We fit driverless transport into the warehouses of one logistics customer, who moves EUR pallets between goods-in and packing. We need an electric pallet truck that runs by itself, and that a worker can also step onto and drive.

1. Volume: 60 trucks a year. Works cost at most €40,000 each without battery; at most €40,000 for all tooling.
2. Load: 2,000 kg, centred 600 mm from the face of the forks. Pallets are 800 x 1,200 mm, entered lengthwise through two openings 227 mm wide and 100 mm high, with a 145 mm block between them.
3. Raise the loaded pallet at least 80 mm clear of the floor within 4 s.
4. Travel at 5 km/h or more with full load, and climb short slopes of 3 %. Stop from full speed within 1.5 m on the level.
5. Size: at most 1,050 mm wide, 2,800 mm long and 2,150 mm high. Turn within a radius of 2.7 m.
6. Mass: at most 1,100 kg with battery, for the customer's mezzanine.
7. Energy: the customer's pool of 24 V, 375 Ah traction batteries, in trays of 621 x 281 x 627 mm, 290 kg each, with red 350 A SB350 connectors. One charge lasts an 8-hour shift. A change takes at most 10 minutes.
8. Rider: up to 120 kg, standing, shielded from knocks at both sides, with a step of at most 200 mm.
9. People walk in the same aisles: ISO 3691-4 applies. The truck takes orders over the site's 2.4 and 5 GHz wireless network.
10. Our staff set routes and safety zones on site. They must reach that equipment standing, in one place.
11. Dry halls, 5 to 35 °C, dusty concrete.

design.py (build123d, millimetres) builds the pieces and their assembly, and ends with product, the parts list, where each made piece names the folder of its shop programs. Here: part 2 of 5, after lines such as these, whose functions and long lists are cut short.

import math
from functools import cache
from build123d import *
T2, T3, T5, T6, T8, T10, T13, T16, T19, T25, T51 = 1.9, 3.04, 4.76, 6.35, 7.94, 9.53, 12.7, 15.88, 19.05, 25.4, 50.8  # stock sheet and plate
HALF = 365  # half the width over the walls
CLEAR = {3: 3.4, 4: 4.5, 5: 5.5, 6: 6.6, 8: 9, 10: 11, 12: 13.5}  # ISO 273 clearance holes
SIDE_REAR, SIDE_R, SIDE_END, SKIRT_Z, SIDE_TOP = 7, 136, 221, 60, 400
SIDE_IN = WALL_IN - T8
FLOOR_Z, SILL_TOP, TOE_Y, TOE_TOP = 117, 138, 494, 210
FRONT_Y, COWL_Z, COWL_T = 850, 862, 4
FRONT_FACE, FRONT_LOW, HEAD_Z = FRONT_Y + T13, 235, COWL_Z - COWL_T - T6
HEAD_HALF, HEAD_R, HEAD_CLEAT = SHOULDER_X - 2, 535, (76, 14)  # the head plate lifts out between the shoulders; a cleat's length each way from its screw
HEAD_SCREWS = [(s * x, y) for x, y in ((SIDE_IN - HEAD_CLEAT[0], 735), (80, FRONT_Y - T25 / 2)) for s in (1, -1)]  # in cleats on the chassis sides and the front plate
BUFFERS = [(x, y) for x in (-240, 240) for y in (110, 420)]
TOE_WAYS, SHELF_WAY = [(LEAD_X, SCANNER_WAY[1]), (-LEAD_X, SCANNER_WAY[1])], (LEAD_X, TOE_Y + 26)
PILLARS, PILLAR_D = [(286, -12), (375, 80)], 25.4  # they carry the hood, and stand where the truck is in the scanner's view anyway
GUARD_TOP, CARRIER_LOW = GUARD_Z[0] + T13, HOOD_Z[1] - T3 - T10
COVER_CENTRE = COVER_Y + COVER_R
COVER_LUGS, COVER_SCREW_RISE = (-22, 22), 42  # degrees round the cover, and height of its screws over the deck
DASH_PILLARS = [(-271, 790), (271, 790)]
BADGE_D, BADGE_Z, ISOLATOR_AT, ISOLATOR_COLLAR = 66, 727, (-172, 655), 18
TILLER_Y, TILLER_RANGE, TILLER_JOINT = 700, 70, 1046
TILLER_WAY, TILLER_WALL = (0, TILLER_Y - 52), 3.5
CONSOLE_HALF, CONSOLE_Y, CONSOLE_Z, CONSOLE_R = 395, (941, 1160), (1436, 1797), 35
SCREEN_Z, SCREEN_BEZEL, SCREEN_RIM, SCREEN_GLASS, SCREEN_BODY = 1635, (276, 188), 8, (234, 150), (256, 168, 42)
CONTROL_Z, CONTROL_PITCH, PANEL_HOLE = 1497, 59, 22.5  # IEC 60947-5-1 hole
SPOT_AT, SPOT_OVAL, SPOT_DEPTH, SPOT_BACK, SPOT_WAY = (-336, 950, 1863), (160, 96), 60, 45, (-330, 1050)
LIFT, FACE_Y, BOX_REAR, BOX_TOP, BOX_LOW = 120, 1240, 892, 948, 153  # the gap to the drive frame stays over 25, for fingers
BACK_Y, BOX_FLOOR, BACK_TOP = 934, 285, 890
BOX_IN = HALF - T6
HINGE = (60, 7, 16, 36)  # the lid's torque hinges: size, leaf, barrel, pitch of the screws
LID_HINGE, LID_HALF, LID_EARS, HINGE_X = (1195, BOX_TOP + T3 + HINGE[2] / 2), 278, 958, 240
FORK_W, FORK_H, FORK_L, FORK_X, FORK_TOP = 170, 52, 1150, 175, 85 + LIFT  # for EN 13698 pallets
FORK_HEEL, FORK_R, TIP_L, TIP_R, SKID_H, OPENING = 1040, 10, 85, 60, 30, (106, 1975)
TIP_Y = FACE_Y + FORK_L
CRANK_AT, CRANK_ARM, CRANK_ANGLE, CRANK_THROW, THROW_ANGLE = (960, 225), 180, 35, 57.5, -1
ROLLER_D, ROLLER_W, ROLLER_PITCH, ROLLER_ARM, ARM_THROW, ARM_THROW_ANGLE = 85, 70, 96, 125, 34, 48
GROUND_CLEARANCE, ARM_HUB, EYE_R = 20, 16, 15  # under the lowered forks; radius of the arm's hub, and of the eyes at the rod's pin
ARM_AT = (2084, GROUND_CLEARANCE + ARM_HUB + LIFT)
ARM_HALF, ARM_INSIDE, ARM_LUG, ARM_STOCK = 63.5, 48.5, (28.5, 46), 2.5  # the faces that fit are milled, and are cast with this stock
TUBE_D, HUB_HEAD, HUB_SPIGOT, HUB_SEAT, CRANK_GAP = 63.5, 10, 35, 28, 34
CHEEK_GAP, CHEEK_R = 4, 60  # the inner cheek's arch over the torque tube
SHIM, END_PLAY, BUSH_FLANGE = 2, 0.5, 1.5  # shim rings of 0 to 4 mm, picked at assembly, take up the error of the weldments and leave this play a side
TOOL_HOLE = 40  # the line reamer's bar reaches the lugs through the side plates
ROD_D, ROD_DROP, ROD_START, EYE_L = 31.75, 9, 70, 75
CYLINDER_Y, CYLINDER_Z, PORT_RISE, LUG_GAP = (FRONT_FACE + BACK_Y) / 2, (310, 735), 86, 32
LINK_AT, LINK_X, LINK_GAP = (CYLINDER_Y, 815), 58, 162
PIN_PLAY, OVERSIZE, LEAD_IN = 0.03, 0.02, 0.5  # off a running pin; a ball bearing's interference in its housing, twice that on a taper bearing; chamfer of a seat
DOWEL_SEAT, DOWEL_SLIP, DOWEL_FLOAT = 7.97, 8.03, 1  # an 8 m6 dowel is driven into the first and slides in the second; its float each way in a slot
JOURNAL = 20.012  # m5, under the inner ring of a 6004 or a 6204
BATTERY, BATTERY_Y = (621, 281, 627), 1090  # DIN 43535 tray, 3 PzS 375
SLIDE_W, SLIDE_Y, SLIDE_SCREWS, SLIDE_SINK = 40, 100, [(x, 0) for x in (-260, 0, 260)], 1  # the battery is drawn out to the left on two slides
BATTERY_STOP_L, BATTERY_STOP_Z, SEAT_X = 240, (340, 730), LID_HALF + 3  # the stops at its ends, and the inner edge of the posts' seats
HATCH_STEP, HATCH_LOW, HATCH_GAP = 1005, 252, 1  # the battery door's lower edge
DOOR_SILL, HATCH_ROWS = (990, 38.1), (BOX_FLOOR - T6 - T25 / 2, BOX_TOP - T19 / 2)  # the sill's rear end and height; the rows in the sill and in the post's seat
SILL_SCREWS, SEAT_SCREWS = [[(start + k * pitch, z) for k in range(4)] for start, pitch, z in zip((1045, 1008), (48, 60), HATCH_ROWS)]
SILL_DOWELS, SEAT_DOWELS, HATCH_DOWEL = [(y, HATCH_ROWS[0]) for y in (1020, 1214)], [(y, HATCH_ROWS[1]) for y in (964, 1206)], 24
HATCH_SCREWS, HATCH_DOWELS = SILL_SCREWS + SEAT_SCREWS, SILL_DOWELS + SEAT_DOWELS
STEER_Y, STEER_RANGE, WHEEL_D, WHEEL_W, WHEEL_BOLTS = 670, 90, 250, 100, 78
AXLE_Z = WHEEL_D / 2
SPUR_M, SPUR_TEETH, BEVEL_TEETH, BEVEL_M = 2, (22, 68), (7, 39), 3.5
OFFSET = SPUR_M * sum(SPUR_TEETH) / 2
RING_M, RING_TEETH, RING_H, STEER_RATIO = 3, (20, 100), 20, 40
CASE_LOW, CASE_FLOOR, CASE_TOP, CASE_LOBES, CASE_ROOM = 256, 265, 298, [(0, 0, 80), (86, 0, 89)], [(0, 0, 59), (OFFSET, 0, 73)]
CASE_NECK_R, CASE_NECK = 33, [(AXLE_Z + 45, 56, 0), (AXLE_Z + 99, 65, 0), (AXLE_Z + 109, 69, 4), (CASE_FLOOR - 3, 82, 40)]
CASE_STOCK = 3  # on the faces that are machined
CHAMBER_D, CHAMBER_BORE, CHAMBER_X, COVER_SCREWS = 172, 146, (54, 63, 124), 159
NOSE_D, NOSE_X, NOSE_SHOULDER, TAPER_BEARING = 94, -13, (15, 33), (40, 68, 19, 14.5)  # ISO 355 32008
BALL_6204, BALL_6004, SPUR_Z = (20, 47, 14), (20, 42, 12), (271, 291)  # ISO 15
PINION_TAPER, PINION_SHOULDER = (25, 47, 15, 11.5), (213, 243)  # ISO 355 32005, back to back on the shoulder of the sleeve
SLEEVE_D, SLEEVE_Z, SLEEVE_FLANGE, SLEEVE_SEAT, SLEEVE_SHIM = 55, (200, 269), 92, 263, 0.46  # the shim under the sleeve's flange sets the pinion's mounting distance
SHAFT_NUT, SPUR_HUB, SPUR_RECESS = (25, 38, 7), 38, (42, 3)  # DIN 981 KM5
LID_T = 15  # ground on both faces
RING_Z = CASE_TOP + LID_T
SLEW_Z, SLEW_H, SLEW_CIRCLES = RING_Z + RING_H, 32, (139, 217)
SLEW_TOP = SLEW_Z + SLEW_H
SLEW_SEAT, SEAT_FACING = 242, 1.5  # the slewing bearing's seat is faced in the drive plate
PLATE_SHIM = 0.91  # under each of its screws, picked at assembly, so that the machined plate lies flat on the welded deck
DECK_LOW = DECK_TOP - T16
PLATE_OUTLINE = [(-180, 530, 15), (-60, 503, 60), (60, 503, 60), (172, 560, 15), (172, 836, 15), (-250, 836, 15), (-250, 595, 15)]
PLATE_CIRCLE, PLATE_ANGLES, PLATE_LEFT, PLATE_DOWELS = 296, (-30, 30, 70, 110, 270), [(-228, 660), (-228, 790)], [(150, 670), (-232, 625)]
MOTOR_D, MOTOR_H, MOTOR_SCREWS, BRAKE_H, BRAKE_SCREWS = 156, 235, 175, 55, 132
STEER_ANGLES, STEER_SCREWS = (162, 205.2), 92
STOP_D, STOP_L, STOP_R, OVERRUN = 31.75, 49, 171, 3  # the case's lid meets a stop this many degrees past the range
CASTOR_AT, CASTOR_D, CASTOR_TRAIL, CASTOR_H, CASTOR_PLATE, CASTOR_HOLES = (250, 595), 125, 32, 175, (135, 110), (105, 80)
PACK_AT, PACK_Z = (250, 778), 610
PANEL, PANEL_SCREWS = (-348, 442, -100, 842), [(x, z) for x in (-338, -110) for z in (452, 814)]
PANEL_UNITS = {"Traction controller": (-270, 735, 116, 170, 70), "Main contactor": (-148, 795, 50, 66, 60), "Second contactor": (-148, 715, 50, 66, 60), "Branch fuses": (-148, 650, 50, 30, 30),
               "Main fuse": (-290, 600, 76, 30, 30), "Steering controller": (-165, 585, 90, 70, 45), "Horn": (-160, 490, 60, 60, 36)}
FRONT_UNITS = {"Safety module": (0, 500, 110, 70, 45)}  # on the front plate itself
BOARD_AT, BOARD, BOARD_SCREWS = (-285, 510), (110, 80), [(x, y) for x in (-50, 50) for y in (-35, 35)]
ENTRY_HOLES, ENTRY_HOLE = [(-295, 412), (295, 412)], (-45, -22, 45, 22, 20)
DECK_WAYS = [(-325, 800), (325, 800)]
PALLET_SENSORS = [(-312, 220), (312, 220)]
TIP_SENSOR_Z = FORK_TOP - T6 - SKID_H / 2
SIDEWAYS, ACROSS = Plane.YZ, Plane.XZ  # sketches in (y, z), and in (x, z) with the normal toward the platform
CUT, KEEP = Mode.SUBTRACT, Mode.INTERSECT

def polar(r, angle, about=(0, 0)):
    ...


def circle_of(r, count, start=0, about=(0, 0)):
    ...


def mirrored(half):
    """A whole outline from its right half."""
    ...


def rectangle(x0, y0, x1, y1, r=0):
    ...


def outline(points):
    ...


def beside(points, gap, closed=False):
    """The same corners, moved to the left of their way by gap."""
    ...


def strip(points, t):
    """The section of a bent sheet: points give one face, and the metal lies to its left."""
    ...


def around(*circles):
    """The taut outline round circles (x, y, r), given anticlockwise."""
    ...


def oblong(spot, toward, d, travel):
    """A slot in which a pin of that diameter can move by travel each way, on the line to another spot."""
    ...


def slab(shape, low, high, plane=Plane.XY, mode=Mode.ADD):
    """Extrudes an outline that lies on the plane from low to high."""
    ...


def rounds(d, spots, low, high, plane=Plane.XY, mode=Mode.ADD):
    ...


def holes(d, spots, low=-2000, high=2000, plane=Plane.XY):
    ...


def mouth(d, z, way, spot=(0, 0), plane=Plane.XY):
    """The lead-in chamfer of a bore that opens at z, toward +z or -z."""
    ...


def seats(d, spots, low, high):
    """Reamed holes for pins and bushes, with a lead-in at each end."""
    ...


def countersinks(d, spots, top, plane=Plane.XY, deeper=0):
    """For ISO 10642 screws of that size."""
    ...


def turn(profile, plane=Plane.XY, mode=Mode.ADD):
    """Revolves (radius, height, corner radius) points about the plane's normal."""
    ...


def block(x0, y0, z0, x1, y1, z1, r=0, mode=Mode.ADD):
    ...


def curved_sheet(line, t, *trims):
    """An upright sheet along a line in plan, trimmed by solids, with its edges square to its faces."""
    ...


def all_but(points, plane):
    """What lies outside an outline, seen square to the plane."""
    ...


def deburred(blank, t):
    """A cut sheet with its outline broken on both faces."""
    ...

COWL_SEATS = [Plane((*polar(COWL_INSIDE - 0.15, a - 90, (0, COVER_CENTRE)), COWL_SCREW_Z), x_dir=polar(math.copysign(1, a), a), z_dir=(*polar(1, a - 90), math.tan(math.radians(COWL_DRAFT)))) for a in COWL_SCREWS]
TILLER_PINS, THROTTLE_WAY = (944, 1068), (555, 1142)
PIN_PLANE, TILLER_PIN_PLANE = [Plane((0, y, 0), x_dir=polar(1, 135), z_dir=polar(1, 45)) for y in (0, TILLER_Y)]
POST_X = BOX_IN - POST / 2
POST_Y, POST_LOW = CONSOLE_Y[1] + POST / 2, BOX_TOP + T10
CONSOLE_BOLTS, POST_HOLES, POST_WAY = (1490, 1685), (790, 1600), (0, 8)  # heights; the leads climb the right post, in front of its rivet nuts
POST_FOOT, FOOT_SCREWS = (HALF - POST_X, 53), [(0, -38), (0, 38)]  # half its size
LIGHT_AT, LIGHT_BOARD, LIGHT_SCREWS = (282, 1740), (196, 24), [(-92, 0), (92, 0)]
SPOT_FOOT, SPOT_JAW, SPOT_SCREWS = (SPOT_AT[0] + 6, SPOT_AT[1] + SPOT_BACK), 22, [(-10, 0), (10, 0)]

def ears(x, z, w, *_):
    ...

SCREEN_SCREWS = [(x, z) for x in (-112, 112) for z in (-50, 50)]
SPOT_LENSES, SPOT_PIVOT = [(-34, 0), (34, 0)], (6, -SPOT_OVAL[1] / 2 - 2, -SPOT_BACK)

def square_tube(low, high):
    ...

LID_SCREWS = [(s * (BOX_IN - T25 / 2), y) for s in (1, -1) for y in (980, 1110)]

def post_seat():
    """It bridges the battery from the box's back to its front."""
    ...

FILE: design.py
def make_post_seat():
    with BuildPart() as seat:
        post_seat()
        holes(24, [(POST_X + POST_WAY[0], POST_Y + POST_WAY[1])])
    return seat.part


def make_post_seat_left():
    """Its edge takes the battery door's upper screws and dowels."""
    with BuildPart() as seat:
        post_seat()
        holes(8, [(y, 0) for y, _ in SEAT_SCREWS], BOX_IN - 16, BOX_IN, SIDEWAYS)
        holes(DOWEL_SEAT, [(y, 0) for y, _ in SEAT_DOWELS], BOX_IN - HATCH_DOWEL + T6, BOX_IN, SIDEWAYS)
    return seat.part


HINGE_HOLES = [[(s * HINGE_X + x * HINGE[3] / 2, LID_HINGE[0] + y * HINGE[3] / 2) for s in (1, -1) for x in (-1, 1)] for y in (1, -1)]  # in the box's top, and in the lid
EAR_REACH = Vector(LID_HINGE[0] - LID_EARS, HINGE[2] / 2)
LID_OPEN = math.degrees(math.acos((LID_HINGE[0] - CONSOLE_Y[1]) / EAR_REACH.length) + math.atan2(EAR_REACH.Y, EAR_REACH.X))


def box_top_blank():
    notch, foot = POST_X - POST_FOOT[0] - 2, POST_Y - POST_FOOT[1] - 2
    with BuildPart() as top:
        slab(mirrored([(notch, FACE_Y, 4), (notch, foot, 4), (HALF, foot, 4), (HALF, LID_EARS + 2, 4), (LID_HALF + 2, LID_EARS + 2, 4), (LID_HALF + 2, LID_HINGE[0] + 2, 4)]), 0, T3)
        holes(CLEAR[8], LID_SCREWS)
        holes(CLEAR[6], HINGE_HOLES[0])
    return top.part


def make_box_top():
    return deburred(box_top_blank(), T3)


def battery_lid_blank():
    """Its ears rest on the box's sides when it is shut, and meet the posts when it is open."""
    rear, front = BOX_REAR - T3 - 0.5, LID_HINGE[0] - 2
    with BuildPart() as lid:
        slab(strip([(front, BOX_TOP + T3), (rear, BOX_TOP + T3, 25 + T3), (rear, 880)], T3), -HALF, HALF, SIDEWAYS)
        slab(mirrored([(HALF, rear - 5), (HALF, LID_EARS, 4), (LID_HALF, LID_EARS, 6), (LID_HALF, front, 4)]), 870, 1000, mode=KEEP)
        holes(CLEAR[6], HINGE_HOLES[1])
    return lid.part


def make_battery_lid():
    return deburred(battery_lid_blank(), T3)


def box_side_blank(top=((FACE_Y, BOX_TOP),)):
    with BuildPart() as side:
        slab([(BOX_REAR, BOX_LOW + 20, 20), (BOX_REAR + 40, BOX_LOW), (FACE_Y, BOX_LOW), *top, (BOX_REAR, BOX_TOP, 28)], 0, T6)
        holes(50, [CRANK_AT])
        for y, z in (LINK_AT, (CYLINDER_Y, CYLINDER_Z[1])):  # the line reamer's ways to the link and cylinder lugs
            slab(around((y - TOOL_HOLE, z, TOOL_HOLE / 2), (y, z, TOOL_HOLE / 2)), 0, T6, mode=CUT)
    return side.part


def make_box_side():
    return deburred(box_side_blank(), T6)


HATCH_EDGE = [(FACE_Y, HATCH_LOW), (HATCH_STEP, HATCH_LOW, 8), (HATCH_STEP, BOX_FLOOR, 8), (BACK_Y + T13, BOX_FLOOR, 4), (BACK_Y + T13, BOX_TOP)]


def make_box_side_left():
    return deburred(box_side_blank(HATCH_EDGE), T6)


def battery_door_blank():
    *edge, (rear, _, _) = beside(HATCH_EDGE, -HATCH_GAP)
    with BuildPart() as door:
        slab([*edge, (rear, BOX_TOP - HATCH_GAP / 2), (FACE_Y, BOX_TOP - HATCH_GAP / 2)][::-1], 0, T6)
        holes(CLEAR[8], HATCH_SCREWS)
        holes(DOWEL_SLIP, HATCH_DOWELS)
    return door.part


def make_battery_door():
    return deburred(battery_door_blank(), T6)


def make_door_sill():
    (rear, high), top = DOOR_SILL, BOX_FLOOR - T6
    with BuildPart() as sill:
        block(rear, top - high, 0, FACE_Y - T6, top, T25)
        holes(8, SILL_SCREWS)
        holes(DOWEL_SEAT, SILL_DOWELS)
    return sill.part


def make_battery_stop():
    with BuildPart() as stop:
        square_tube(-BATTERY_STOP_L / 2, BATTERY_STOP_L / 2)
    return stop.part


def make_battery_slide():
    with BuildPart() as slide:
        block(4 - BOX_IN, -SLIDE_W / 2, 0, BOX_IN - 4, SLIDE_W / 2, T6, 4)
        countersinks(5, SLIDE_SCREWS, T6, deeper=SLIDE_SINK)
    return slide.part


def make_spot_bracket():
    x, z = SPOT_JAW, SPOT_AT[2] + SPOT_PIVOT[1] - CONSOLE_Z[1]
    with BuildPart() as bracket:
        slab(strip([(-x - T2, z + 7), (-x - T2, 0, 2 * T2), (x + T2, 0, 2 * T2), (x + T2, z + 7)], T2), -9, 9, ACROSS)
        holes(CLEAR[6], [(0, z)], plane=SIDEWAYS)
        holes(CLEAR[5], SPOT_SCREWS)
    return bracket.part


def make_screen_clamp():
    deep, x = SCREEN_BODY[2], SCREEN_BODY[0] / 2 + 8
    with BuildPart() as clamp:
        slab(strip([(SCREEN_SCREWS[-1][0] - 10, -deep - T2), (x, -deep - T2, 2 * T2), (x, -T2)], T2), -62, 62, ACROSS)
        holes(CLEAR[4], SCREEN_SCREWS[2:])
    return clamp.part


def make_light_board():
    with BuildPart() as board:
        block(-LIGHT_BOARD[0] / 2, -LIGHT_BOARD[1] / 2, 0, LIGHT_BOARD[0] / 2, LIGHT_BOARD[1] / 2, 1.6)
        holes(3.2, LIGHT_SCREWS)
    return board.part


# ---------------------------------------------------------------- drive frame
STEER_AT = (0, STEER_Y)
STEER_SPOTS = [polar(RING_M * sum(RING_TEETH) / 2, a, STEER_AT) for a in STEER_ANGLES]
PILOTS = [(100, STEER_AT), *[(70, spot) for spot in STEER_SPOTS]]
PLATE_SCREWS = [*[polar(PLATE_CIRCLE / 2, a, STEER_AT) for a in PLATE_ANGLES], *PLATE_LEFT]
CASTOR_SCREWS = [(x * CASTOR_HOLES[0] / 2, y * CASTOR_HOLES[1] / 2) for x in (-1, 1) for y in (-1, 1)]
PACK_SCREWS = [(PACK_AT[0] + x, PACK_Z) for x in (-41, 41)]
FRAME_PIN = polar(CRANK_ARM, 180 + CRANK_ANGLE, CRANK_AT)
LINK_PIN = polar(CRANK_ARM, 180 + CRANK_ANGLE, LINK_AT)


def crank_angle(drop):
    return math.degrees(math.asin(math.sin(math.radians(CRANK_ANGLE)) - drop / CRANK_ARM))


def arm_angle(drop):
    return -math.degrees(math.asin((ARM_AT[1] - drop - ROLLER_D / 2) / ROLLER_ARM))


def stroke(drop):
    """How far the cylinder shortens as the forks drop."""
    length, shift = CYLINDER_Z[1] - CYLINDER_Z[0], polar(CRANK_ARM, crank_angle(drop), FRAME_PIN)[0] - CRANK_AT[0]
    return length - math.hypot(length - drop, shift)


STROKE, LINK_R, SWITCH_R, SWITCH_X = stroke(LIFT), 22, 80, LINK_X + T19 + 2
SWITCH_LEAD = math.degrees(math.asin(LINK_R / SWITCH_R)) - 1.5  # the link's edge reaches a switch 1.5 degrees, or 4 mm of lift, before the end
LIFT_SWITCHES = [polar(SWITCH_R, crank_angle(drop) + s * SWITCH_LEAD, LINK_PIN) for drop, s in ((0, 1), (LIFT, -1))]
TILLER_SCREWS, PEG_D, PEG_R, PEG_L, SPRING_PEG = circle_of(35, 4, 45, (0, TILLER_Y)), 22.225, 66, 74, (-162, TILLER_Y)


def make_floor():
    with BuildPart() as floor:
        slab(mirrored([(SIDE_IN, SIDE_REAR + T8, SIDE_R - T8), (SIDE_IN, TOE_Y - T6)]), 0, T6)
        holes(CLEAR[8], BUFFERS)
    return floor.part


def make_castor_shelf():
    x, y = CASTOR_AT
    with BuildPart() as shelf:
        slab([(x - 72, TOE_Y), (SIDE_IN, TOE_Y), (SIDE_IN, y + 120), (x - 72, y + 62, 15)], -T13 / 2, T13 / 2)
        holes(10, [(x + u, y + v) for u, v in CASTOR_SCREWS])
        holes(20, [SHELF_WAY])
    return shelf.part


def make_castor_shim():
    with BuildPart() as shim:
        block(-CASTOR_PLATE[0] / 2, -CASTOR_PLATE[1] / 2, 0, CASTOR_PLATE[0] / 2, CASTOR_PLATE[1] / 2, T2, 10)
        holes(CLEAR[10], CASTOR_SCREWS)
    return shim.part


def make_deck():
    """It ties the frame's sides and front together. The slewing bearing and the two steering shafts pass through it."""
    with BuildPart() as deck:
        slab(mirrored([(0, 424, 630), (285, 560, 8), (285, TOE_Y), (SIDE_IN, TOE_Y), (SIDE_IN, FRONT_Y)]), 0, T16)
        holes(SLEW_SEAT + 10, [STEER_AT])
        holes(76, STEER_SPOTS)
        holes(24, DECK_WAYS)
        holes(12, PLATE_SCREWS)
        holes(DOWEL_SEAT, PLATE_DOWELS)
    return deck.part


def drive_plate_blank():
    with BuildPart() as plate:
        slab(PLATE_OUTLINE, 0, T16)
        for d, spot in PILOTS:
            holes(d, [spot])
            mouth(d, T16, 1, spot)
        holes(CLEAR[12], PLATE_SCREWS)
        holes(8.2, PLATE_DOWELS)  # they only place it; the seven screws hold it by friction
        holes(CLEAR[8], [(x, STEER_Y + y) for x, y in SLEW_SCREWS])
        holes(8, circle_of(MOTOR_SCREWS / 2, 4, 45, STEER_AT) + [s for at in STEER_SPOTS for s in circle_of(STEER_SCREWS / 2, 4, 45, at)])
    return plate.part


def make_drive_plate():
    """It holds all that sets the two gear meshes and the motor's seal, and is never welded."""
    blank = drive_plate_blank()
    with BuildPart() as plate:
        add(blank)
        holes(SLEW_SEAT, [STEER_AT], 0, SEAT_FACING)
        holes(DOWEL_SLIP, [SLEW_HOLE])  # hole and slot centre the drive unit on the motor; the slot takes up the error in the pitch of the bought ring's dowels
        slab(oblong(SLEW_SLOT, SLEW_HOLE, DOWEL_SLIP, DOWEL_FLOAT), 0, T16, mode=CUT)
    return plate.part


def make_plate_shim():
    with BuildPart() as shim:
        turn(rectangle(CLEAR[12] / 2, 0, 16, PLATE_SHIM))
    return shim.part


def make_front_plate():
    with BuildPart() as front:
        block(-SIDE_IN, FRONT_LOW, 0, SIDE_IN, HEAD_Z, T13)
        block(-LINK_GAP / 2, 660, 0, LINK_GAP / 2, 830, T13, 3, CUT)
        block(-22, CYLINDER_Z[0] + PORT_RISE - 20, 0, 22, CYLINDER_Z[0] + PORT_RISE + 24, T13, 10, CUT)
        for spot in ENTRY_HOLES:
            slab(Pos(*spot) * outline(rectangle(*ENTRY_HOLE)), 0, T13, mode=CUT)
        holes(CLEAR[10], PACK_SCREWS)
        holes(6, PANEL_SCREWS)
        holes(5, [spot for unit in FRONT_UNITS.values() for spot in ears(*unit)])
    return front.part


def make_crank_lug():
    y, z = FRAME_PIN
    with BuildPart() as lug:
        slab([(y - 26, z - 26, 26), (y + 22, z - 26, 24), (FRONT_Y, FRONT_LOW), (FRONT_Y, DECK_LOW), (y - 26, DECK_LOW)], 0, T25)
        seats(23, [FRAME_PIN], 0, T25)
    return lug.part


def lug_for(d):
    reach = CYLINDER_Y - FRONT_FACE
    with BuildPart() as lug:
        slab([(-reach, -38), (26, -26, 22), (26, 26, 22), (-reach, 38)], 0, T13)
        seats(d, [(0, 0)], 0, T13)
    return lug.part


def make_cylinder_lug():
    return lug_for(25)


def make_link_lug():
    return lug_for(20)


def make_tower_lug():
    y, z = LINK_PIN
    with BuildPart() as lug:
        slab([(FRONT_Y, 610), (FRONT_Y, 815), (y + 34, z + 83, 20), (y - 24, z + 16, 22), (y - 24, z - 16, 22)], 0, T13)
        seats(20, [LINK_PIN], 0, T13)
        holes(12, LIFT_SWITCHES)
    return lug.part


def tapped_bar(across, length, d):
    with BuildPart() as bar:
        rounds(across, [(0, 0)], 0, length)
        holes(d, [(0, 0)], 0, 2.5 * d)
    return bar.part


STOP_ANGLE = STEER_RANGE + OVERRUN + math.degrees(math.acos((STOP_R**2 + CASE_LOBES[1][0] ** 2 - (CASE_LOBES[1][2] + STOP_D / 2) ** 2) / (2 * STOP_R * CASE_LOBES[1][0])))


def make_steering_stop():
    with BuildPart() as stop:
        rounds(STOP_D, [(0, 0)], 0, STOP_L)
    return stop.part


SPRING_POST, POST_NECK = (7.938, 49), (4.5, 2.4, 2)  # diameter and length; the neck for the spring's hook: diameter, height, width


def make_peg():
    return tapped_bar(PEG_D, PEG_L, 6)


def make_spring_post():
    (d, length), (neck, z, width) = SPRING_POST, POST_NECK
    with BuildPart() as post:
        rounds(d, [(0, 0)], 0, length)
        turn(rectangle(neck / 2, z, d, z + width), mode=CUT)
    return post.part


def make_pillar():
    return tapped_bar(PILLAR_D, CARRIER_LOW - GUARD_TOP, 12)


def make_head_plate():
    with BuildPart() as head:
        block(-HEAD_HALF, 500, 0, HEAD_HALF, FRONT_FACE, T6, 5)
        rounds(2 * HEAD_R, [(0, COVER_CENTRE)], 0, T6, mode=KEEP)  # the cowl's front edge rests on this rim
        holes(54.3, [(0, TILLER_Y)])
        holes(12, [TILLER_WAY])
        holes(PANEL_HOLE, [ISOLATOR_AT])
        holes(6, TILLER_SCREWS + DASH_PILLARS)
        countersinks(8, HEAD_SCREWS, T6)
    return head.part


def make_head_cleat():
    with BuildPart() as cleat:
        block(-T25 / 2, -HEAD_CLEAT[0], -T25, T25 / 2, HEAD_CLEAT[1], 0)
        holes(8, [(0, 0)])
    return cleat.part


def make_cowl_lug():
    """It leans with the cowl, and reaches from the cowl's screw to the chassis side."""
    seat = COWL_SEATS[1]
    root = [((SIDE_IN - max(seat.from_local_coords((0, s * T13 / 2, -y)).X for s in (1, -1))) / seat.x_dir.X, y) for y in (22, 56)]
    with BuildPart() as lug:
        slab([(-11, 0, 2), (11, 0), *root, (-11, 24, 10)], -T13 / 2, T13 / 2)
        holes(6, [(0, 0)], -16, 0, ACROSS)
    return lug.part


def make_cover_lug():
    with BuildPart() as lug:
        block(-T25 / 2, -COVER_SCREW_RISE, -T25, T25 / 2, 15, 0)
        holes(6, [(0, 0)])
    return lug.part


def make_panel():
    with BuildPart() as panel:
        slab(rectangle(*PANEL, 5), 0, T6)
        holes(CLEAR[6], PANEL_SCREWS)
        holes(5, [spot for unit in PANEL_UNITS.values() for spot in ears(*unit)])
        holes(3, [(BOARD_AT[0] + x, BOARD_AT[1] + y) for x, y in BOARD_SCREWS])
    return panel.part


def make_driver_board():
    with BuildPart() as board:
        block(-BOARD[0] / 2, -BOARD[1] / 2, 0, BOARD[0] / 2, BOARD[1] / 2, 1.6)
        holes(3.2, BOARD_SCREWS)
    return board.part


# ---------------------------------------------------------------- tiller bearing
TILLER_HOUSING, TILLER_FLANGE, TILLER_SHAFT, LEVER_Z, LEVER_PIN = (800, 874), 866, (752, 1088), 783, 50
CLIP = {18: (17, 1.2, 1.3), 20: (19, 1.2, 1.3), 25: (23.9, 1.2, 1.3)}  # DIN 471: groove, ring, width of the groove


def grooves(d, starts, plane=Plane.XY):
    for z in starts:
        turn(rectangle(CLIP[d][0] / 2, z, d, z + CLIP[d][2]), plane, CUT)


def chamfered_bar(d, low, high, edge=1):
    turn([(0, low), (d / 2 - edge, low), (d / 2, low + edge), (d / 2, high - edge), (d / 2 - edge, high), (0, high)])


TILLER_SEAT = (BALL_6004[1] - OVERSIZE) / 2
TILLER_HOUSING_PROFILE = [(21.5, TILLER_HOUSING[0]), (26.5, TILLER_HOUSING[0]), (27, TILLER_HOUSING[0] + 0.5), (27, COWL_Z - COWL_T), (42, COWL_Z - COWL_T), (42, TILLER_FLANGE), (27, TILLER_FLANGE), (27, TILLER_HOUSING[1]),
                          (21.5, TILLER_HOUSING[1]), (TILLER_SEAT, TILLER_HOUSING[1] - 0.5), (TILLER_SEAT, TILLER_HOUSING[1] - 12), (18, TILLER_HOUSING[1] - 12), (18, TILLER_HOUSING[0] + 12), (TILLER_SEAT, TILLER_HOUSING[0] + 12), (TILLER_SEAT, TILLER_HOUSING[0] + 0.5)]


def make_tiller_housing():
    with BuildPart() as housing:
        turn(TILLER_HOUSING_PROFILE)
        holes(CLEAR[6], [(x, y - TILLER_Y) for x, y in TILLER_SCREWS])
    return housing.part


def make_tiller_shaft():
    with BuildPart() as shaft:
        chamfered_bar(JOURNAL, *TILLER_SHAFT)
        grooves(20, [TILLER_HOUSING[0] - 1.3, TILLER_HOUSING[1]])
        holes(6, [(0, LEVER_Z + T13 / 2), (0, TILLER_PINS[1])], plane=PIN_PLANE)
        holes(6, [(0, TILLER_PINS[0])], plane=ACROSS)
    return shaft.part


def make_tiller_lever():
    """Its two edges meet the peg at the ends of the tiller's swing."""
    edge = TILLER_RANGE + math.degrees(math.asin(PEG_D / 2 / PEG_R))
    with BuildPart() as lever:
        slab([(0, 0), polar(PEG_R + 12, edge), (-62, 22, 12), (-62, -22, 12), polar(PEG_R + 12, -edge)], 0, T13)
        rounds(38, [(0, 0)], 0, T13)
        seats(20.03, [(0, 0)], 0, T13)
        holes(6, [(-LEVER_PIN, 0)])
        holes(6, [(0, T13 / 2)], -22, 22, PIN_PLANE)
    return lever.part


SPRING_ENDS = [(-LEVER_PIN - 3, TILLER_Y, LEVER_Z + 23), (SPRING_PEG[0] + SPRING_POST[0] / 2, TILLER_Y, LEVER_Z + 23)]
SPRING_D, SPRING_WIRE, SPRING_FREE, SPRING_L = 14, 1.6, 90, math.dist(*SPRING_ENDS)


def make_centring_spring():
    with BuildPart() as spring:
        turn(rectangle(SPRING_D / 2 - SPRING_WIRE, 0, SPRING_D / 2, SPRING_L))
    return spring.part


# ---------------------------------------------------------------- drive unit
AXLE = Plane((0, 0, AXLE_Z), x_dir=(0, 1, 0), z_dir=(1, 0, 0))
LID_BOLTS = [*circle_of(SLEW_CIRCLES[0] / 2, 8)[2:7], *[polar(81, a, CASE_LOBES[1]) for a in (-100, -58, 58, 100)]]
LID_DOWELS = [polar(SLEW_CIRCLES[0] / 2, a) for a in (101.25, -101.25)]
SLEW_BOLTS, SLEW_SCREWS = [circle_of(d / 2, 8, 22.5) for d in SLEW_CIRCLES]
SLEW_DOWELS = circle_of(SLEW_CIRCLES[1] / 2, 2, 90)
SLEW_HOLE, SLEW_SLOT = [(x, STEER_Y + y) for x, y in SLEW_DOWELS]  # in the drive plate
SIDE_BOLTS, SIDE_GASKET = circle_of(COVER_SCREWS / 2, 6), (1, 0.8)  # as cut, and as squeezed
DRAIN, FILLER = (0, -64), (CASE_LOBES[1][0] + CASE_LOBES[1][2], 0, 283)  # M10 x 1; oil up to the filler wets the spur wheel
BREATHER_AT, SLEEVE_SCREWS = (164, 0), [polar(37, a) for a in (60, 120, 240, 300)]  # the case's wall half covers the breather, and keeps thrown oil from it
CAST_DRAFT = math.tan(math.radians(1.5))


def gear_outline(module, teeth, backlash):
    """Involute teeth of 20 degrees, the first on +x."""
    pitch = module * teeth / 2
    base, tip, root = pitch * math.cos(math.radians(20)), pitch + module, pitch - 1.25 * module
    involute = lambda r: math.degrees(math.tan(a := math.acos(min(base / r, 1))) - a)
    half = lambda r: math.degrees((math.pi * module / 2 - backlash) / (2 * pitch)) + involute(pitch) - involute(r)
    low, edges = max(base, root), []
    radii = [low + (tip - low) * f for f in (0, 0.1, 0.3, 0.6, 1)]
    for k in range(teeth):
        a, step = 360 * k / teeth, 360 / teeth
        for s in (-1, 1):
            edges.append(Edge.make_spline([Vector(polar(r, a + s * half(r))) for r in radii]))
            if low > root:
                edges.append(Edge.make_line(polar(root, a + s * half(low)), polar(low, a + s * half(low))))
        edges.append(Edge.make_three_point_arc(*[polar(tip, a + s * half(tip)) for s in (-1, 0, 1)]))
        edges.append(Edge.make_three_point_arc(polar(root, a + half(low)), polar(root, a + step / 2), polar(root, a + step - half(low))))
    return Face(Wire(edges))


KEYS = {18: (6, 6, 3.5), 20: (6, 6, 3.5), 25: (8, 7, 4), 38: (10, 8, 5)}  # DIN 6885: width, height, depth in the shaft
BACKLASH = {SPUR_M: 0.12, RING_M: 0.2}


def keyed_bore(d, low, high):
    w, h, deep = KEYS[d]
    holes(d, [(0, 0)], low, high)
    block(0, -w / 2, low, d / 2 + h - deep + 0.3, w / 2, high, mode=CUT)


def key_slot(d, z, length):
    w, _, deep = KEYS[d]
    slab(around((0, z - (length - w) / 2, w / 2), (0, z + (length - w) / 2, w / 2)), d / 2 - deep, d, SIDEWAYS, CUT)


def make_key(d, length):
    w, h, _ = KEYS[d]
    with BuildPart() as key:
        with BuildSketch():
            SlotOverall(length, w)
        extrude(amount=h)
        chamfer(key.edges().filter_by(Axis.Z, reverse=True), 0.3)
    return key.part

def case_blank(stock):
    """The gear case's outside. It is parted at y = 0; with stock, the faces that are machined have draft. The cover's face always has its stock."""
    rise = CAST_DRAFT * bool(stock)
    back, _, face = CHAMBER_X

    def drum(d, low, high, slopes):
        with BuildPart() as part:
            rounds(d, [(0, 0)], low - 9, high + 9, AXLE)
            slab([(low - 90 * slopes[0], 0), (low, -90), (high, -90), (high + 90 * slopes[1], 0), (high, 90), (low, 90)], 0, CASE_TOP, mode=KEEP)
        return part.part
    nose, chamber = drum(NOSE_D, NOSE_X - stock + 40 * rise, back + 9, (rise, 0)), drum(CHAMBER_D, back + 90 * CAST_DRAFT, face + CASE_STOCK, (CAST_DRAFT, CAST_DRAFT))
    with BuildPart() as blank:
        slab(around(*CASE_LOBES), CASE_LOW, CASE_TOP + 9)
        slab([(0, CASE_LOW), (100, CASE_LOW + 100 * CAST_DRAFT), (100, CASE_TOP + stock), (0, CASE_TOP + stock + 100 * rise), (-100, CASE_TOP + stock), (-100, CASE_LOW + 100 * CAST_DRAFT)], -200, 200, SIDEWAYS, KEEP)
        for z, half, flare in CASE_NECK:
            with BuildSketch(Plane.XY.offset(z)):
                with Locations((OFFSET + flare / 2, 0)):
                    Ellipse(CASE_NECK_R + flare / 2, half)
        box = blank.part
        boss = loft(ruled=True)
        fillet(new_edges(box, boss, combined=blank.part), 4)
        upper = blank.part
        add([nose, chamber])
        fillet(new_edges(upper, nose, chamber, combined=blank.part).filter_by_position(Axis.Z, AXLE_Z + 55, CASE_LOW), 8)  # foot of the neck
        turn([(0, back - 12), (NOSE_D / 2 - 2, back - 12), (NOSE_D / 2 + 1, back - 2, 6), (NOSE_D / 2 + 13, back + 3), (0, back + 3)], AXLE)  # blend of the nose
    return blank.part


def case_rooms(past):
    """The oil rooms as they are cored."""
    with BuildPart() as rooms:
        turn([(0, NOSE_X - past), (25, NOSE_X - past), (25, CHAMBER_X[1]), (CHAMBER_BORE / 2, CHAMBER_X[1], 4), (CHAMBER_BORE / 2, CHAMBER_X[2] + past), (0, CHAMBER_X[2] + past)], AXLE)
        rounds(36, [(OFFSET, 0)], AXLE_Z, CASE_TOP)
        slab(around(*CASE_ROOM), CASE_FLOOR, CASE_TOP + past)
        fillet(rooms.faces().filter_by(Plane.XY).filter_by_position(Axis.Z, CASE_FLOOR - 1, CASE_FLOOR + 1)[0].outer_wire().edges(), 5)
    return rooms.part


CUP_SEAT, PINION_SEAT, CONE_SEAT = TAPER_BEARING[1] - 2 * OVERSIZE, PINION_TAPER[1] - 2 * OVERSIZE, TAPER_BEARING[0] + 2 * OVERSIZE
PINION_CONES, SLEEVE_BORE_LOW = (PINION_SHOULDER[0] - PINION_TAPER[2], PINION_SHOULDER[1] + PINION_TAPER[2]), SLEEVE_Z[0] - 10  # the backs of the two cones


def make_gear_case():
    blank, rooms = case_blank(0), case_rooms(20)
    with BuildPart() as case:
        add(blank)
        add(rooms, mode=CUT)
        for d, low, high in ((58, NOSE_X, CHAMBER_X[1]), (72, NOSE_X, NOSE_X + 8), (CUP_SEAT, NOSE_X, NOSE_SHOULDER[0]), (CUP_SEAT, NOSE_SHOULDER[1], CHAMBER_X[1])):
            holes(d, [(0, 0)], low, high, AXLE)
        holes(CHAMBER_D + 20, [(0, 0)], CHAMBER_X[2], CHAMBER_X[2] + 9, AXLE)  # the cover's face
        mouth(72, NOSE_X, -1, plane=AXLE)
        mouth(CUP_SEAT, NOSE_X + 8, -1, plane=AXLE)
        mouth(CUP_SEAT, CHAMBER_X[1], 1, plane=AXLE)
        holes(SLEEVE_FLANGE + 2, [(OFFSET, 0)], SLEEVE_SEAT, CASE_TOP)
        holes(SLEEVE_D, [(OFFSET, 0)], SLEEVE_BORE_LOW, CASE_TOP)
        mouth(SLEEVE_D, SLEEVE_SEAT, 1, (OFFSET, 0))
        holes(6, [(OFFSET + x, y) for x, y in SLEEVE_SCREWS], SLEEVE_SEAT - 12, SLEEVE_SEAT)
        holes(8, LID_BOLTS, CASE_TOP - 18, CASE_TOP)
        holes(8, LID_DOWELS, CASE_TOP - 12, CASE_TOP)
        holes(6, SIDE_BOLTS, CHAMBER_X[2] - 15, CHAMBER_X[2], AXLE)
        holes(10, [FILLER[1:]], FILLER[0] - 20, FILLER[0] + 1, SIDEWAYS)
    return case.part


def make_case_lid():
    with BuildPart() as lid:
        slab(around(*CASE_LOBES), 0, LID_T)
        holes(56, [(0, 0)])
        holes(72, [(0, 0)], LID_T - 9, LID_T)  # seat of a DIN 3760 seal
        mouth(72, LID_T, 1)
        holes(8, SLEW_BOLTS)
        holes(DOWEL_SLIP, LID_DOWELS)
        holes(10, [BREATHER_AT])  # M10 x 1
        countersinks(8, LID_BOLTS, LID_T)
    return lid.part


FLANGE_LOW, SLEEVE_R, CUP_TOP = SLEEVE_SEAT + SLEEVE_SHIM, SLEEVE_D / 2 - PIN_PLAY, PINION_SHOULDER[1] + PINION_TAPER[3]
SLEEVE_OUTSIDE = [(SLEEVE_R - LEAD_IN, SLEEVE_Z[0]), (SLEEVE_R, SLEEVE_Z[0] + LEAD_IN), (SLEEVE_R, FLANGE_LOW), (SLEEVE_FLANGE / 2, FLANGE_LOW), (SLEEVE_FLANGE / 2, SLEEVE_Z[1])]
SLEEVE_SEATS = [[(PINION_SEAT / 2 + LEAD_IN, SLEEVE_Z[0]), (PINION_SEAT / 2, SLEEVE_Z[0] + LEAD_IN), (PINION_SEAT / 2, PINION_SHOULDER[0]), (20.5, PINION_SHOULDER[0])],
                [(PINION_SEAT / 2 + LEAD_IN, SLEEVE_Z[1]), (PINION_SEAT / 2 + LEAD_IN, CUP_TOP + 1), (PINION_SEAT / 2, CUP_TOP + 1 - LEAD_IN), (PINION_SEAT / 2, PINION_SHOULDER[1]), (20.5, PINION_SHOULDER[1])]]


def make_pinion_sleeve():
    """With the bevel pinion and its two taper bearings it is a cartridge, which is preloaded on the bench."""
    with BuildPart() as sleeve:
        turn([*SLEEVE_OUTSIDE, *SLEEVE_SEATS[1], *SLEEVE_SEATS[0][::-1]])
        countersinks(6, SLEEVE_SCREWS, SLEEVE_Z[1])
    return sleeve.part


def make_pinion_shim():
    """Its thickness is chosen at assembly, by the contact pattern."""
    with BuildPart() as shim:
        turn(rectangle(SLEEVE_D / 2 + 0.5, 0, SLEEVE_FLANGE / 2, SLEEVE_SHIM))
        holes(CLEAR[6], SLEEVE_SCREWS)
    return shim.part


def make_side_cover():
    with BuildPart() as cover:
        rounds(CHAMBER_D, [(0, 0)], 0, T8)
        holes(CLEAR[6], SIDE_BOLTS)
        holes(10, [DRAIN])
    return cover.part


def make_side_gasket():
    with BuildPart() as gasket:
        turn(rectangle(CHAMBER_BORE / 2, 0, CHAMBER_D / 2, SIDE_GASKET[0]))
        holes(CLEAR[6], SIDE_BOLTS)
    return gasket.part


HUB_X, CROWN_X, CROWN_KEY = (-30, -16), (NOSE_SHOULDER[1] + TAPER_BEARING[2] + 1, 96), (74, 40)  # the shim behind the crown wheel sets its backlash
CROWN_SEAT = 38.06  # s6: the crown wheel goes on warm, and its fit alone holds the brake's torque; the key is the reserve
WHEEL_SHAFT_PROFILE = [(0, HUB_X[0] - 8), (24, HUB_X[0] - 8), (24.97, HUB_X[0] - 7), (24.97, HUB_X[0]), (50, HUB_X[0]), (50, HUB_X[1]), (25, HUB_X[1]), (25, NOSE_SHOULDER[0] - TAPER_BEARING[2] - 1), (24, NOSE_SHOULDER[0] - TAPER_BEARING[2]),
                       (CONE_SEAT / 2, NOSE_SHOULDER[0] - TAPER_BEARING[2]), (CONE_SEAT / 2, CROWN_X[0]), (CROWN_SEAT / 2, CROWN_X[0] + 0.8), (CROWN_SEAT / 2, CROWN_X[1] - 2), (18, CROWN_X[1] - 1), (0, CROWN_X[1] - 1)]


def make_wheel_shaft():
    with BuildPart() as shaft:
        turn(WHEEL_SHAFT_PROFILE)
        key_slot(38, *CROWN_KEY)
        holes(12, circle_of(WHEEL_BOLTS / 2, 5), HUB_X[0], HUB_X[1])
        holes(12, [(0, 0)], CROWN_X[1] - 27, CROWN_X[1])
    return shaft.part


def make_end_washer(d, bore):
    with BuildPart() as washer:
        turn(rectangle(bore / 2, 0, d / 2, T5))
    return washer.part


def make_crown_washer():
    return make_end_washer(52, CLEAR[12])


def make_shaft_washer():
    return make_end_washer(38, CLEAR[10])


SPACER_PROFILE = rectangle(12.6, 0, 16, PINION_SHOULDER[1] - PINION_SHOULDER[0])


def make_bearing_spacer():
    """It is lapped to length at assembly: it takes the shaft nut's force, and so sets the preload of the pinion's bearings."""
    with BuildPart() as spacer:
        turn(SPACER_PROFILE)
    return spacer.part


CONE_SPACER_PROFILE = rectangle(20.1, 0, 24, NOSE_SHOULDER[1] - NOSE_SHOULDER[0])


def make_cone_spacer():
    """It is lapped to length at assembly: it takes the end screw's force, and so sets the taper bearings' preload."""
    with BuildPart() as spacer:
        turn(CONE_SPACER_PROFILE)
    return spacer.part


def make_spur_wheel():
    with BuildPart() as wheel:
        slab(gear_outline(SPUR_M, SPUR_TEETH[1], BACKLASH[SPUR_M]), *SPUR_Z)
        rounds(SPUR_HUB, [(0, 0)], PINION_CONES[1], SPUR_Z[0])
        holes(SPUR_RECESS[0], [(0, 0)], SPUR_Z[1] - SPUR_RECESS[1], SPUR_Z[1])
        keyed_bore(PINION_TAPER[0], PINION_CONES[1], SPUR_Z[1])
    return wheel.part


def make_motor_pinion():
    with BuildPart() as pinion:
        slab(gear_outline(SPUR_M, SPUR_TEETH[0], BACKLASH[SPUR_M]), SPUR_Z[0] - 1, SPUR_Z[1] + 1)
        keyed_bore(18, 0, CASE_TOP)
    return pinion.part


def make_steering_pinion():
    with BuildPart() as pinion:
        slab(gear_outline(RING_M, RING_TEETH[0], BACKLASH[RING_M]), RING_Z - 2, SLEW_Z + 2)
        keyed_bore(20, 0, SLEW_TOP)
    return pinion.part


RING_SPIGOT = [(50, RING_H), (57.47, RING_H), (57.47, RING_H + 4), (56.5, RING_H + 5), (50, RING_H + 5)]


def make_ring_gear():
    with BuildPart() as ring:
        slab(gear_outline(RING_M, RING_TEETH[1], BACKLASH[RING_M]), 0, RING_H)
        turn(RING_SPIGOT)
        holes(2 * RING_SPIGOT[0][0], [(0, 0)])
        holes(CLEAR[8], SLEW_BOLTS)
        holes(DOWEL_SLIP, LID_DOWELS)
    return ring.part


# ---------------------------------------------------------------- load frame and lift linkage
THROW_PIN = polar(CRANK_THROW, THROW_ANGLE - 90, CRANK_AT)
ARM_ANGLE = arm_angle(0)
BOGIE_AT, ROD_PIN = polar(ROLLER_ARM, ARM_ANGLE, ARM_AT), polar(ARM_THROW, 90 - ARM_THROW_ANGLE, ARM_AT)
ROD_L = math.sqrt(math.dist(THROW_PIN, ROD_PIN) ** 2 - ROD_DROP**2)
ROD_ANGLE = math.degrees(math.atan2(ROD_PIN[1] - THROW_PIN[1], ROD_PIN[0] - THROW_PIN[0]) - math.atan2(ROD_DROP, ROD_L))
ARM_EYE = polar(ARM_THROW, 90 - ARM_THROW_ANGLE - ARM_ANGLE)
FORK_OUT, FORK_IN, FORK_LOW = FORK_X + FORK_W / 2, FORK_W / 2 - T6, FORK_TOP - FORK_H
TIP_LINE = [(FORK_W / 2, 0), (FORK_W / 2, TIP_L, TIP_R), (-FORK_W / 2, TIP_L, TIP_R), (-FORK_W / 2, 0)]  # from the end of the channel
TUBE_HALF, SHAFT_HALF, TANDEM_X = FORK_OUT - SHIM - END_PLAY - BUSH_FLANGE - HUB_HEAD, FORK_OUT + T13 + SHIM + END_PLAY, ROLLER_W / 2 + 1.5
CLIP_WAY = 32  # the notch in the fork's flanks, in which the arm pin's circlips lie


def make_box_back():
    with BuildPart() as back:
        slab(mirrored([(BOX_IN, BOX_FLOOR - T6), (BOX_IN, BOX_TOP), (SEAT_X, BOX_TOP), (SEAT_X, BACK_TOP, 10)]), 0, T13)
        holes(24, [(POST_X, POST_HOLES[0])])
        holes(6, [(PLUG_AT[0], PLUG_AT[1] + z) for _, z in PLUG_SCREWS])
        holes(8, [CABLE_CLAMP])
    return back.part


def make_box_floor():
    with BuildPart() as floor:
        block(-BOX_IN, BACK_Y + T13, 0, BOX_IN, FACE_Y - T6, T6)
        holes(5, [(x, BATTERY_Y + s * SLIDE_Y) for x, _ in SLIDE_SCREWS for s in (1, -1)])
    return floor.part


def make_box_front():
    with BuildPart() as front:
        block(-BOX_IN, BOX_LOW, 0, BOX_IN, BOX_TOP, T6)
        for s in (-1, 1):
            block(s * FORK_X - FORK_W / 2, BOX_LOW - 20, 0, s * FORK_X + FORK_W / 2, FORK_TOP, T6, T6 + FORK_R, CUT)
        holes(12, PALLET_SENSORS)
    return front.part


def fork_blank():
    y, z = ARM_AT
    with BuildPart() as fork:
        slab(strip([(FORK_W / 2, 120), (FORK_W / 2, FORK_TOP, T6 + FORK_R), (-FORK_W / 2, FORK_TOP, T6 + FORK_R), (-FORK_W / 2, 120)], T6), TIP_L - TIP_Y, -FORK_HEEL, ACROSS)
        slab([(FORK_HEEL, FORK_LOW), (y - 260, FORK_LOW, 100), (y - 70, z - ARM_HUB, 100), (y + 40, z - ARM_HUB, 100), (y + 190, FORK_LOW, 100), (TIP_Y, FORK_LOW), (TIP_Y, 100), (FORK_HEEL, 100)], -100, 100, SIDEWAYS, CUT)
        block(-OPENING[0] / 2, OPENING[1], FORK_TOP - 10, OPENING[0] / 2, TIP_Y, FORK_TOP, 15, CUT)
        slab(around((y, z - CLIP_WAY, CLIP_WAY / 2), (y, z, CLIP_WAY / 2)), -100, 100, SIDEWAYS, CUT)
    return fork.part


def make_fork():
    return deburred(fork_blank(), T6)


def make_fork_tip():
    with BuildPart() as tip:
        slab(TIP_LINE, 0, T6)
    return tip.part


def make_tip_skid():
    """It carries on the fork's flanks at their full depth, and rises to the nose,"""
    top = FORK_TOP - T6
    strap = curved_sheet(TIP_LINE, T6, all_but([(-10, FORK_LOW), (TIP_L - TIP_R, FORK_LOW), (TIP_L, top - SKID_H), (TIP_L + 10, top - SKID_H), (TIP_L + 10, top), (-10, top)], SIDEWAYS))
    with BuildPart() as skid:
        add(strap)
        holes(12, [(0, TIP_SENSOR_Z)], plane=ACROSS)  # M12 x 1
    return skid.part


def make_pivot_doubler():
    """It carries the roller arm, and runs back to the heel as the fork's lower chord."""
    (y, z), heel, top = ARM_AT, FORK_HEEL + 10, FORK_TOP - T6 - FORK_R - 2
    with BuildPart() as doubler:
        slab([(heel, FORK_LOW + 4), (y - 250, FORK_LOW + 4, 100), (y - 60, z - ARM_HUB, 60), (y + 35, z - ARM_HUB, 60), (y + 170, FORK_LOW + 10), (y + 170, top), (heel, top)], 0, T13)
        seats(20, [ARM_AT], 0, T13)
    return doubler.part


def make_outer_cheek():
    y, z = CRANK_AT
    with BuildPart() as cheek:
        slab([(y - 36, z - 30, 30), (FORK_HEEL, FORK_LOW + 8, 30), (FACE_Y - T6, FORK_LOW + 8), (FACE_Y - T6, BOX_FLOOR - T6), (BACK_Y + 2, BOX_FLOOR - T6), (y - 36, z + 22, 20)], 0, T13)
        seats(25, [CRANK_AT], 0, T13)
    return cheek.part


def make_inner_cheek():
    """It reaches over the torque tube to the box's back."""
    heel, low, top, over = FORK_HEEL - 20, FORK_LOW + 8, BOX_FLOOR - T6, CRANK_AT[1] + TUBE_D / 2 + CHEEK_GAP
    with BuildPart() as cheek:
        slab([(heel, low), (FACE_Y - T6, low), (FACE_Y - T6, top), (BACK_Y + 2, top), (BACK_Y + 2, over), (heel, over, CHEEK_R)], 0, T13)
    return cheek.part


def tube_of(d, wall, half):
    with BuildPart() as tube:
        turn(rectangle(d / 2 - wall, -half, d / 2, half))
    return tube.part


def make_torque_tube():
    return tube_of(TUBE_D, T6, TUBE_HALF)


def make_link_tube():
    return tube_of(31.75, T5, LINK_X)


SPIGOT_R = TUBE_D / 2 - T6 - 0.1
TUBE_HUB_OUTSIDE = [(SPIGOT_R - 1, -HUB_SPIGOT), (SPIGOT_R, 1 - HUB_SPIGOT), (SPIGOT_R, 0), (TUBE_D / 2 - 0.75, 0), (TUBE_D / 2 - 0.75, HUB_HEAD)]


def make_tube_hub():
    """Its face and the seat of its two bushes are cut on the welded crank."""
    with BuildPart() as hub:
        turn([(0, -HUB_SPIGOT), *TUBE_HUB_OUTSIDE, (0, HUB_HEAD)])
        holes(HUB_SEAT, [(0, 0)])
        mouth(HUB_SEAT, HUB_HEAD, 1)
    return hub.part


def make_crank_plate():
    with BuildPart() as crank:
        slab(around((*FRAME_PIN, 24), (*THROW_PIN, 22), (*CRANK_AT, 46)), 0, T13)
        holes(TUBE_D + 0.3, [CRANK_AT])
        seats(20, [FRAME_PIN, THROW_PIN], 0, T13)
    return crank.part


def make_link_arm():
    with BuildPart() as arm:
        slab(around((*LINK_PIN, LINK_R), (*LINK_AT, LINK_R)), 0, T19)
        seats(23, [LINK_PIN, LINK_AT], 0, T19)
    return arm.part


SHAFT_R, SHAFT_LEAD = (25 - PIN_PLAY) / 2, (0.25, 3)  # the lead-in is ground with the shaft
CROSS_SHAFT_PROFILE = [(SHAFT_R - SHAFT_LEAD[0], -SHAFT_HALF), (SHAFT_R, SHAFT_LEAD[1] - SHAFT_HALF), (SHAFT_R, SHAFT_HALF - SHAFT_LEAD[1]), (SHAFT_R - SHAFT_LEAD[0], SHAFT_HALF)]


def make_cross_shaft():
    with BuildPart() as shaft:
        turn([(0, -SHAFT_HALF), *CROSS_SHAFT_PROFILE, (0, SHAFT_HALF)])
        holes(10, [(0, 0)], -SHAFT_HALF, 22 - SHAFT_HALF)
        holes(10, [(0, 0)], SHAFT_HALF - 22, SHAFT_HALF)
    return shaft.part


# Pins with a circlip at each end: diameter, and half the width that they pass through
PINS = {"crank": (20, CRANK_GAP / 2 + T13), "rod": (20, ARM_LUG[1]), "arm": (20, FORK_IN), "link": (20, LINK_GAP / 2 + T13 + SHIM), "cylinder": (25, LUG_GAP / 2 + T13)}
PIN_END, CLIP_PLAY = 5, 0.6


def clipped_pin(kind):
    d, half = PINS[kind]
    with BuildPart() as pin:
        chamfered_bar(d - PIN_PLAY, -half - PIN_END, half + PIN_END)
        grooves(d, [-half - CLIP_PLAY - CLIP[d][2], half + CLIP_PLAY])
    return pin.part


def make_crank_pin():
    return clipped_pin("crank")


def make_rod_pin():
    return clipped_pin("rod")


def make_link_pin():
    return clipped_pin("link")


def make_cylinder_pin():
    return clipped_pin("cylinder")


def make_arm_pin():
    return clipped_pin("arm")


BOGIE_PIN_ENDS, ARM_SPRING_PIN = (TANDEM_X, ARM_HALF), (ARM_INSIDE + ARM_HALF) / 2


def make_bogie_pin():
    with BuildPart() as pin:
        chamfered_bar(20 - PIN_PLAY, *BOGIE_PIN_ENDS)
        holes(6, [(0, ARM_SPRING_PIN)], plane=ACROSS)
    return pin.part


def make_push_rod():
    with BuildPart() as rod:
        rounds(ROD_D, [(0, 0)], ROD_START, ROD_L - EYE_L)
        holes(20, [(0, 0)], ROD_START, ROD_START + 42)  # M20 x 1.5, for setting the fork's height
    return rod.part


def make_rod_eye():
    """Its neck passes over the arm's hub."""
    top, low = ROD_D / 2 - ROD_DROP + 1, -ROD_D / 2 - ROD_DROP - 1
    with BuildPart() as eye:
        slab([(0, 14), (-30, 14, 40), (-55, top, 40), (-EYE_L, top), (-EYE_L, low), (-65, low, 15), (-40, -4, 20), (0, -4)], -T51 / 2, T51 / 2)
        rounds(2 * EYE_R, [(0, 0)], -T51 / 2, T51 / 2)
        seats(23, [(0, 0)], -T51 / 2, T51 / 2)
    return eye.part


ARM_END, CLIP_FACE, BOGIE_ROOM, ARM_CUTTER = 22, 32, 82, 19.05  # radius at the bogie; the faces under the circlips; the milled length inside
ARM_HEEL, ARM_BRIDGE, ARM_BLEND, ARM_ROOT = (-14, 0, ARM_HUB), (14, 0, ARM_HUB), 12, 2.5  # the hub is drawn out behind its bushes, and ahead into a bridge between the two sides
LUG_HEAD = [(4, 29, 19), (*ARM_EYE, EYE_R), (-12, 29, 17)]  # as full as it may be and stay under the fork's top
ARM_NOSE = ROLLER_ARM + ARM_END - 2  # the ends are milled flat, where the runners were


def roller_arm_blank():
    """Parted at y = 0, with draft to both sides. Each lug stands against a side, so the rod's force goes straight into the pivot's bush."""
    def rib(profile, low, high):
        with BuildPart() as web:
            slab(profile, low, high)
            slab([(0, low), (60, low + 60 * CAST_DRAFT), (60, high - 60 * CAST_DRAFT), (0, high), (-60, high - 60 * CAST_DRAFT), (-60, low + 60 * CAST_DRAFT)], -100, 200, SIDEWAYS, KEEP)
        return web.part
    side, lug = around(ARM_HEEL, (ROLLER_ARM, 0, ARM_END), (22, 15, 24)), around(ARM_HEEL, ARM_BRIDGE, *LUG_HEAD)
    bridge = around((0, 0, ARM_HUB), ARM_BRIDGE)
    spans = [(side, ARM_INSIDE - ARM_STOCK, ARM_HALF + ARM_STOCK), (lug, ARM_LUG[0], ARM_LUG[1] + ARM_STOCK)]
    parts = [rib(profile, *span) for profile, low, high in spans for span in ((low, high), (-high, -low))]
    with BuildPart() as blends:  # ahead of each lug, into its side
        for s in (1, -1):
            extrude(Plane.XY.offset(s * (ARM_INSIDE - ARM_BLEND)) * lug, amount=ARM_BLEND * math.sqrt(2), dir=(1, 0, s))
        slab(side, -ARM_HALF, ARM_HALF, mode=KEEP)
    with BuildPart() as roots:  # where the bridge meets each lug
        for s in (1, -1):
            extrude(Plane.XY.offset(s * (ARM_LUG[0] - ARM_ROOT)) * bridge, amount=3 * ARM_ROOT, dir=(0, 0, s), taper=-45)
        slab(lug, -ARM_HALF, ARM_HALF, mode=KEEP)
    with BuildPart() as blank:
        slab(bridge, -ARM_LUG[1], ARM_LUG[1])
        add([*parts, blends.part, roots.part])
    return blank.part


def make_roller_arm():
    blank = roller_arm_blank()
    with BuildPart() as arm:
        add(blank)
        block(-50, -50, -ARM_HALF, ARM_NOSE, 60, ARM_HALF, mode=KEEP)
        slab(rectangle(ROLLER_ARM - BOGIE_ROOM, -ARM_INSIDE, 200, ARM_INSIDE, ARM_CUTTER / 2 + 1), -50, 50, ACROSS, CUT)
        for low, high in ((ARM_LUG[1], ARM_HALF), (-ARM_HALF, -ARM_LUG[1])):
            holes(CLIP_FACE, [ARM_EYE], low, high)
        seats(23, [(0, 0)], -ARM_HALF, ARM_HALF)
        holes(20, [ARM_EYE, (ROLLER_ARM, 0)])
        holes(6, [(ROLLER_ARM, -ARM_SPRING_PIN), (ROLLER_ARM, ARM_SPRING_PIN)], -30, 30, ACROSS)
    return arm.part


ROLLER_SPOTS = [(-ROLLER_PITCH / 2, 0), (ROLLER_PITCH / 2, 0)]


def make_tandem_plate():
    with BuildPart() as plate:
        slab(around(*[(*spot, 19) for spot in ROLLER_SPOTS]), 0, T10)
        seats(23, [(0, 0)], 0, T10)
        countersinks(10, ROLLER_SPOTS, T10)
    return plate.part


AXLE_SHOULDER = ROLLER_W / 2 - BALL_6204[2]
ROLLER_AXLE_PROFILE = [(0, -TANDEM_X), (9.5, -TANDEM_X), (JOURNAL / 2, 1 - TANDEM_X), (JOURNAL / 2, -AXLE_SHOULDER), (12.5, -AXLE_SHOULDER),
                       (12.5, AXLE_SHOULDER), (JOURNAL / 2, AXLE_SHOULDER), (JOURNAL / 2, TANDEM_X - 1), (9.5, TANDEM_X), (0, TANDEM_X)]


def make_roller_axle():
    with BuildPart() as axle:
        turn(ROLLER_AXLE_PROFILE)
        holes(10, [(0, 0)], -TANDEM_X, 20 - TANDEM_X)
        holes(10, [(0, 0)], TANDEM_X - 20, TANDEM_X)
    return axle.part


# ---------------------------------------------------------------- bought parts
HEX_KEY = {3: 2.5, 4: 3, 5: 4, 6: 5, 8: 6, 10: 8, 12: 10}
CAP_HEAD = {3: 5.5, 4: 7, 5: 8.5, 6: 10, 8: 13, 10: 16, 12: 18}
BUTTON_HEAD = {5: (9.5, 2.75), 6: (10.5, 3.3), 8: (14, 4.4), 10: (17.5, 5.5)}
NUT = {5: (8, 4.7, 6.2), 6: (10, 5.2, 7), 8: (13, 6.8, 9.2), 20: (30, 10, 10)}  # across flats, height, height with an insert
PITCH = {3: 0.5, 4: 0.7, 5: 0.8, 6: 1, 8: 1.25, 10: 1.5, 12: 1.75}


def hexagon(across_flats):
    return circle_of(across_flats / math.sqrt(3), 6)
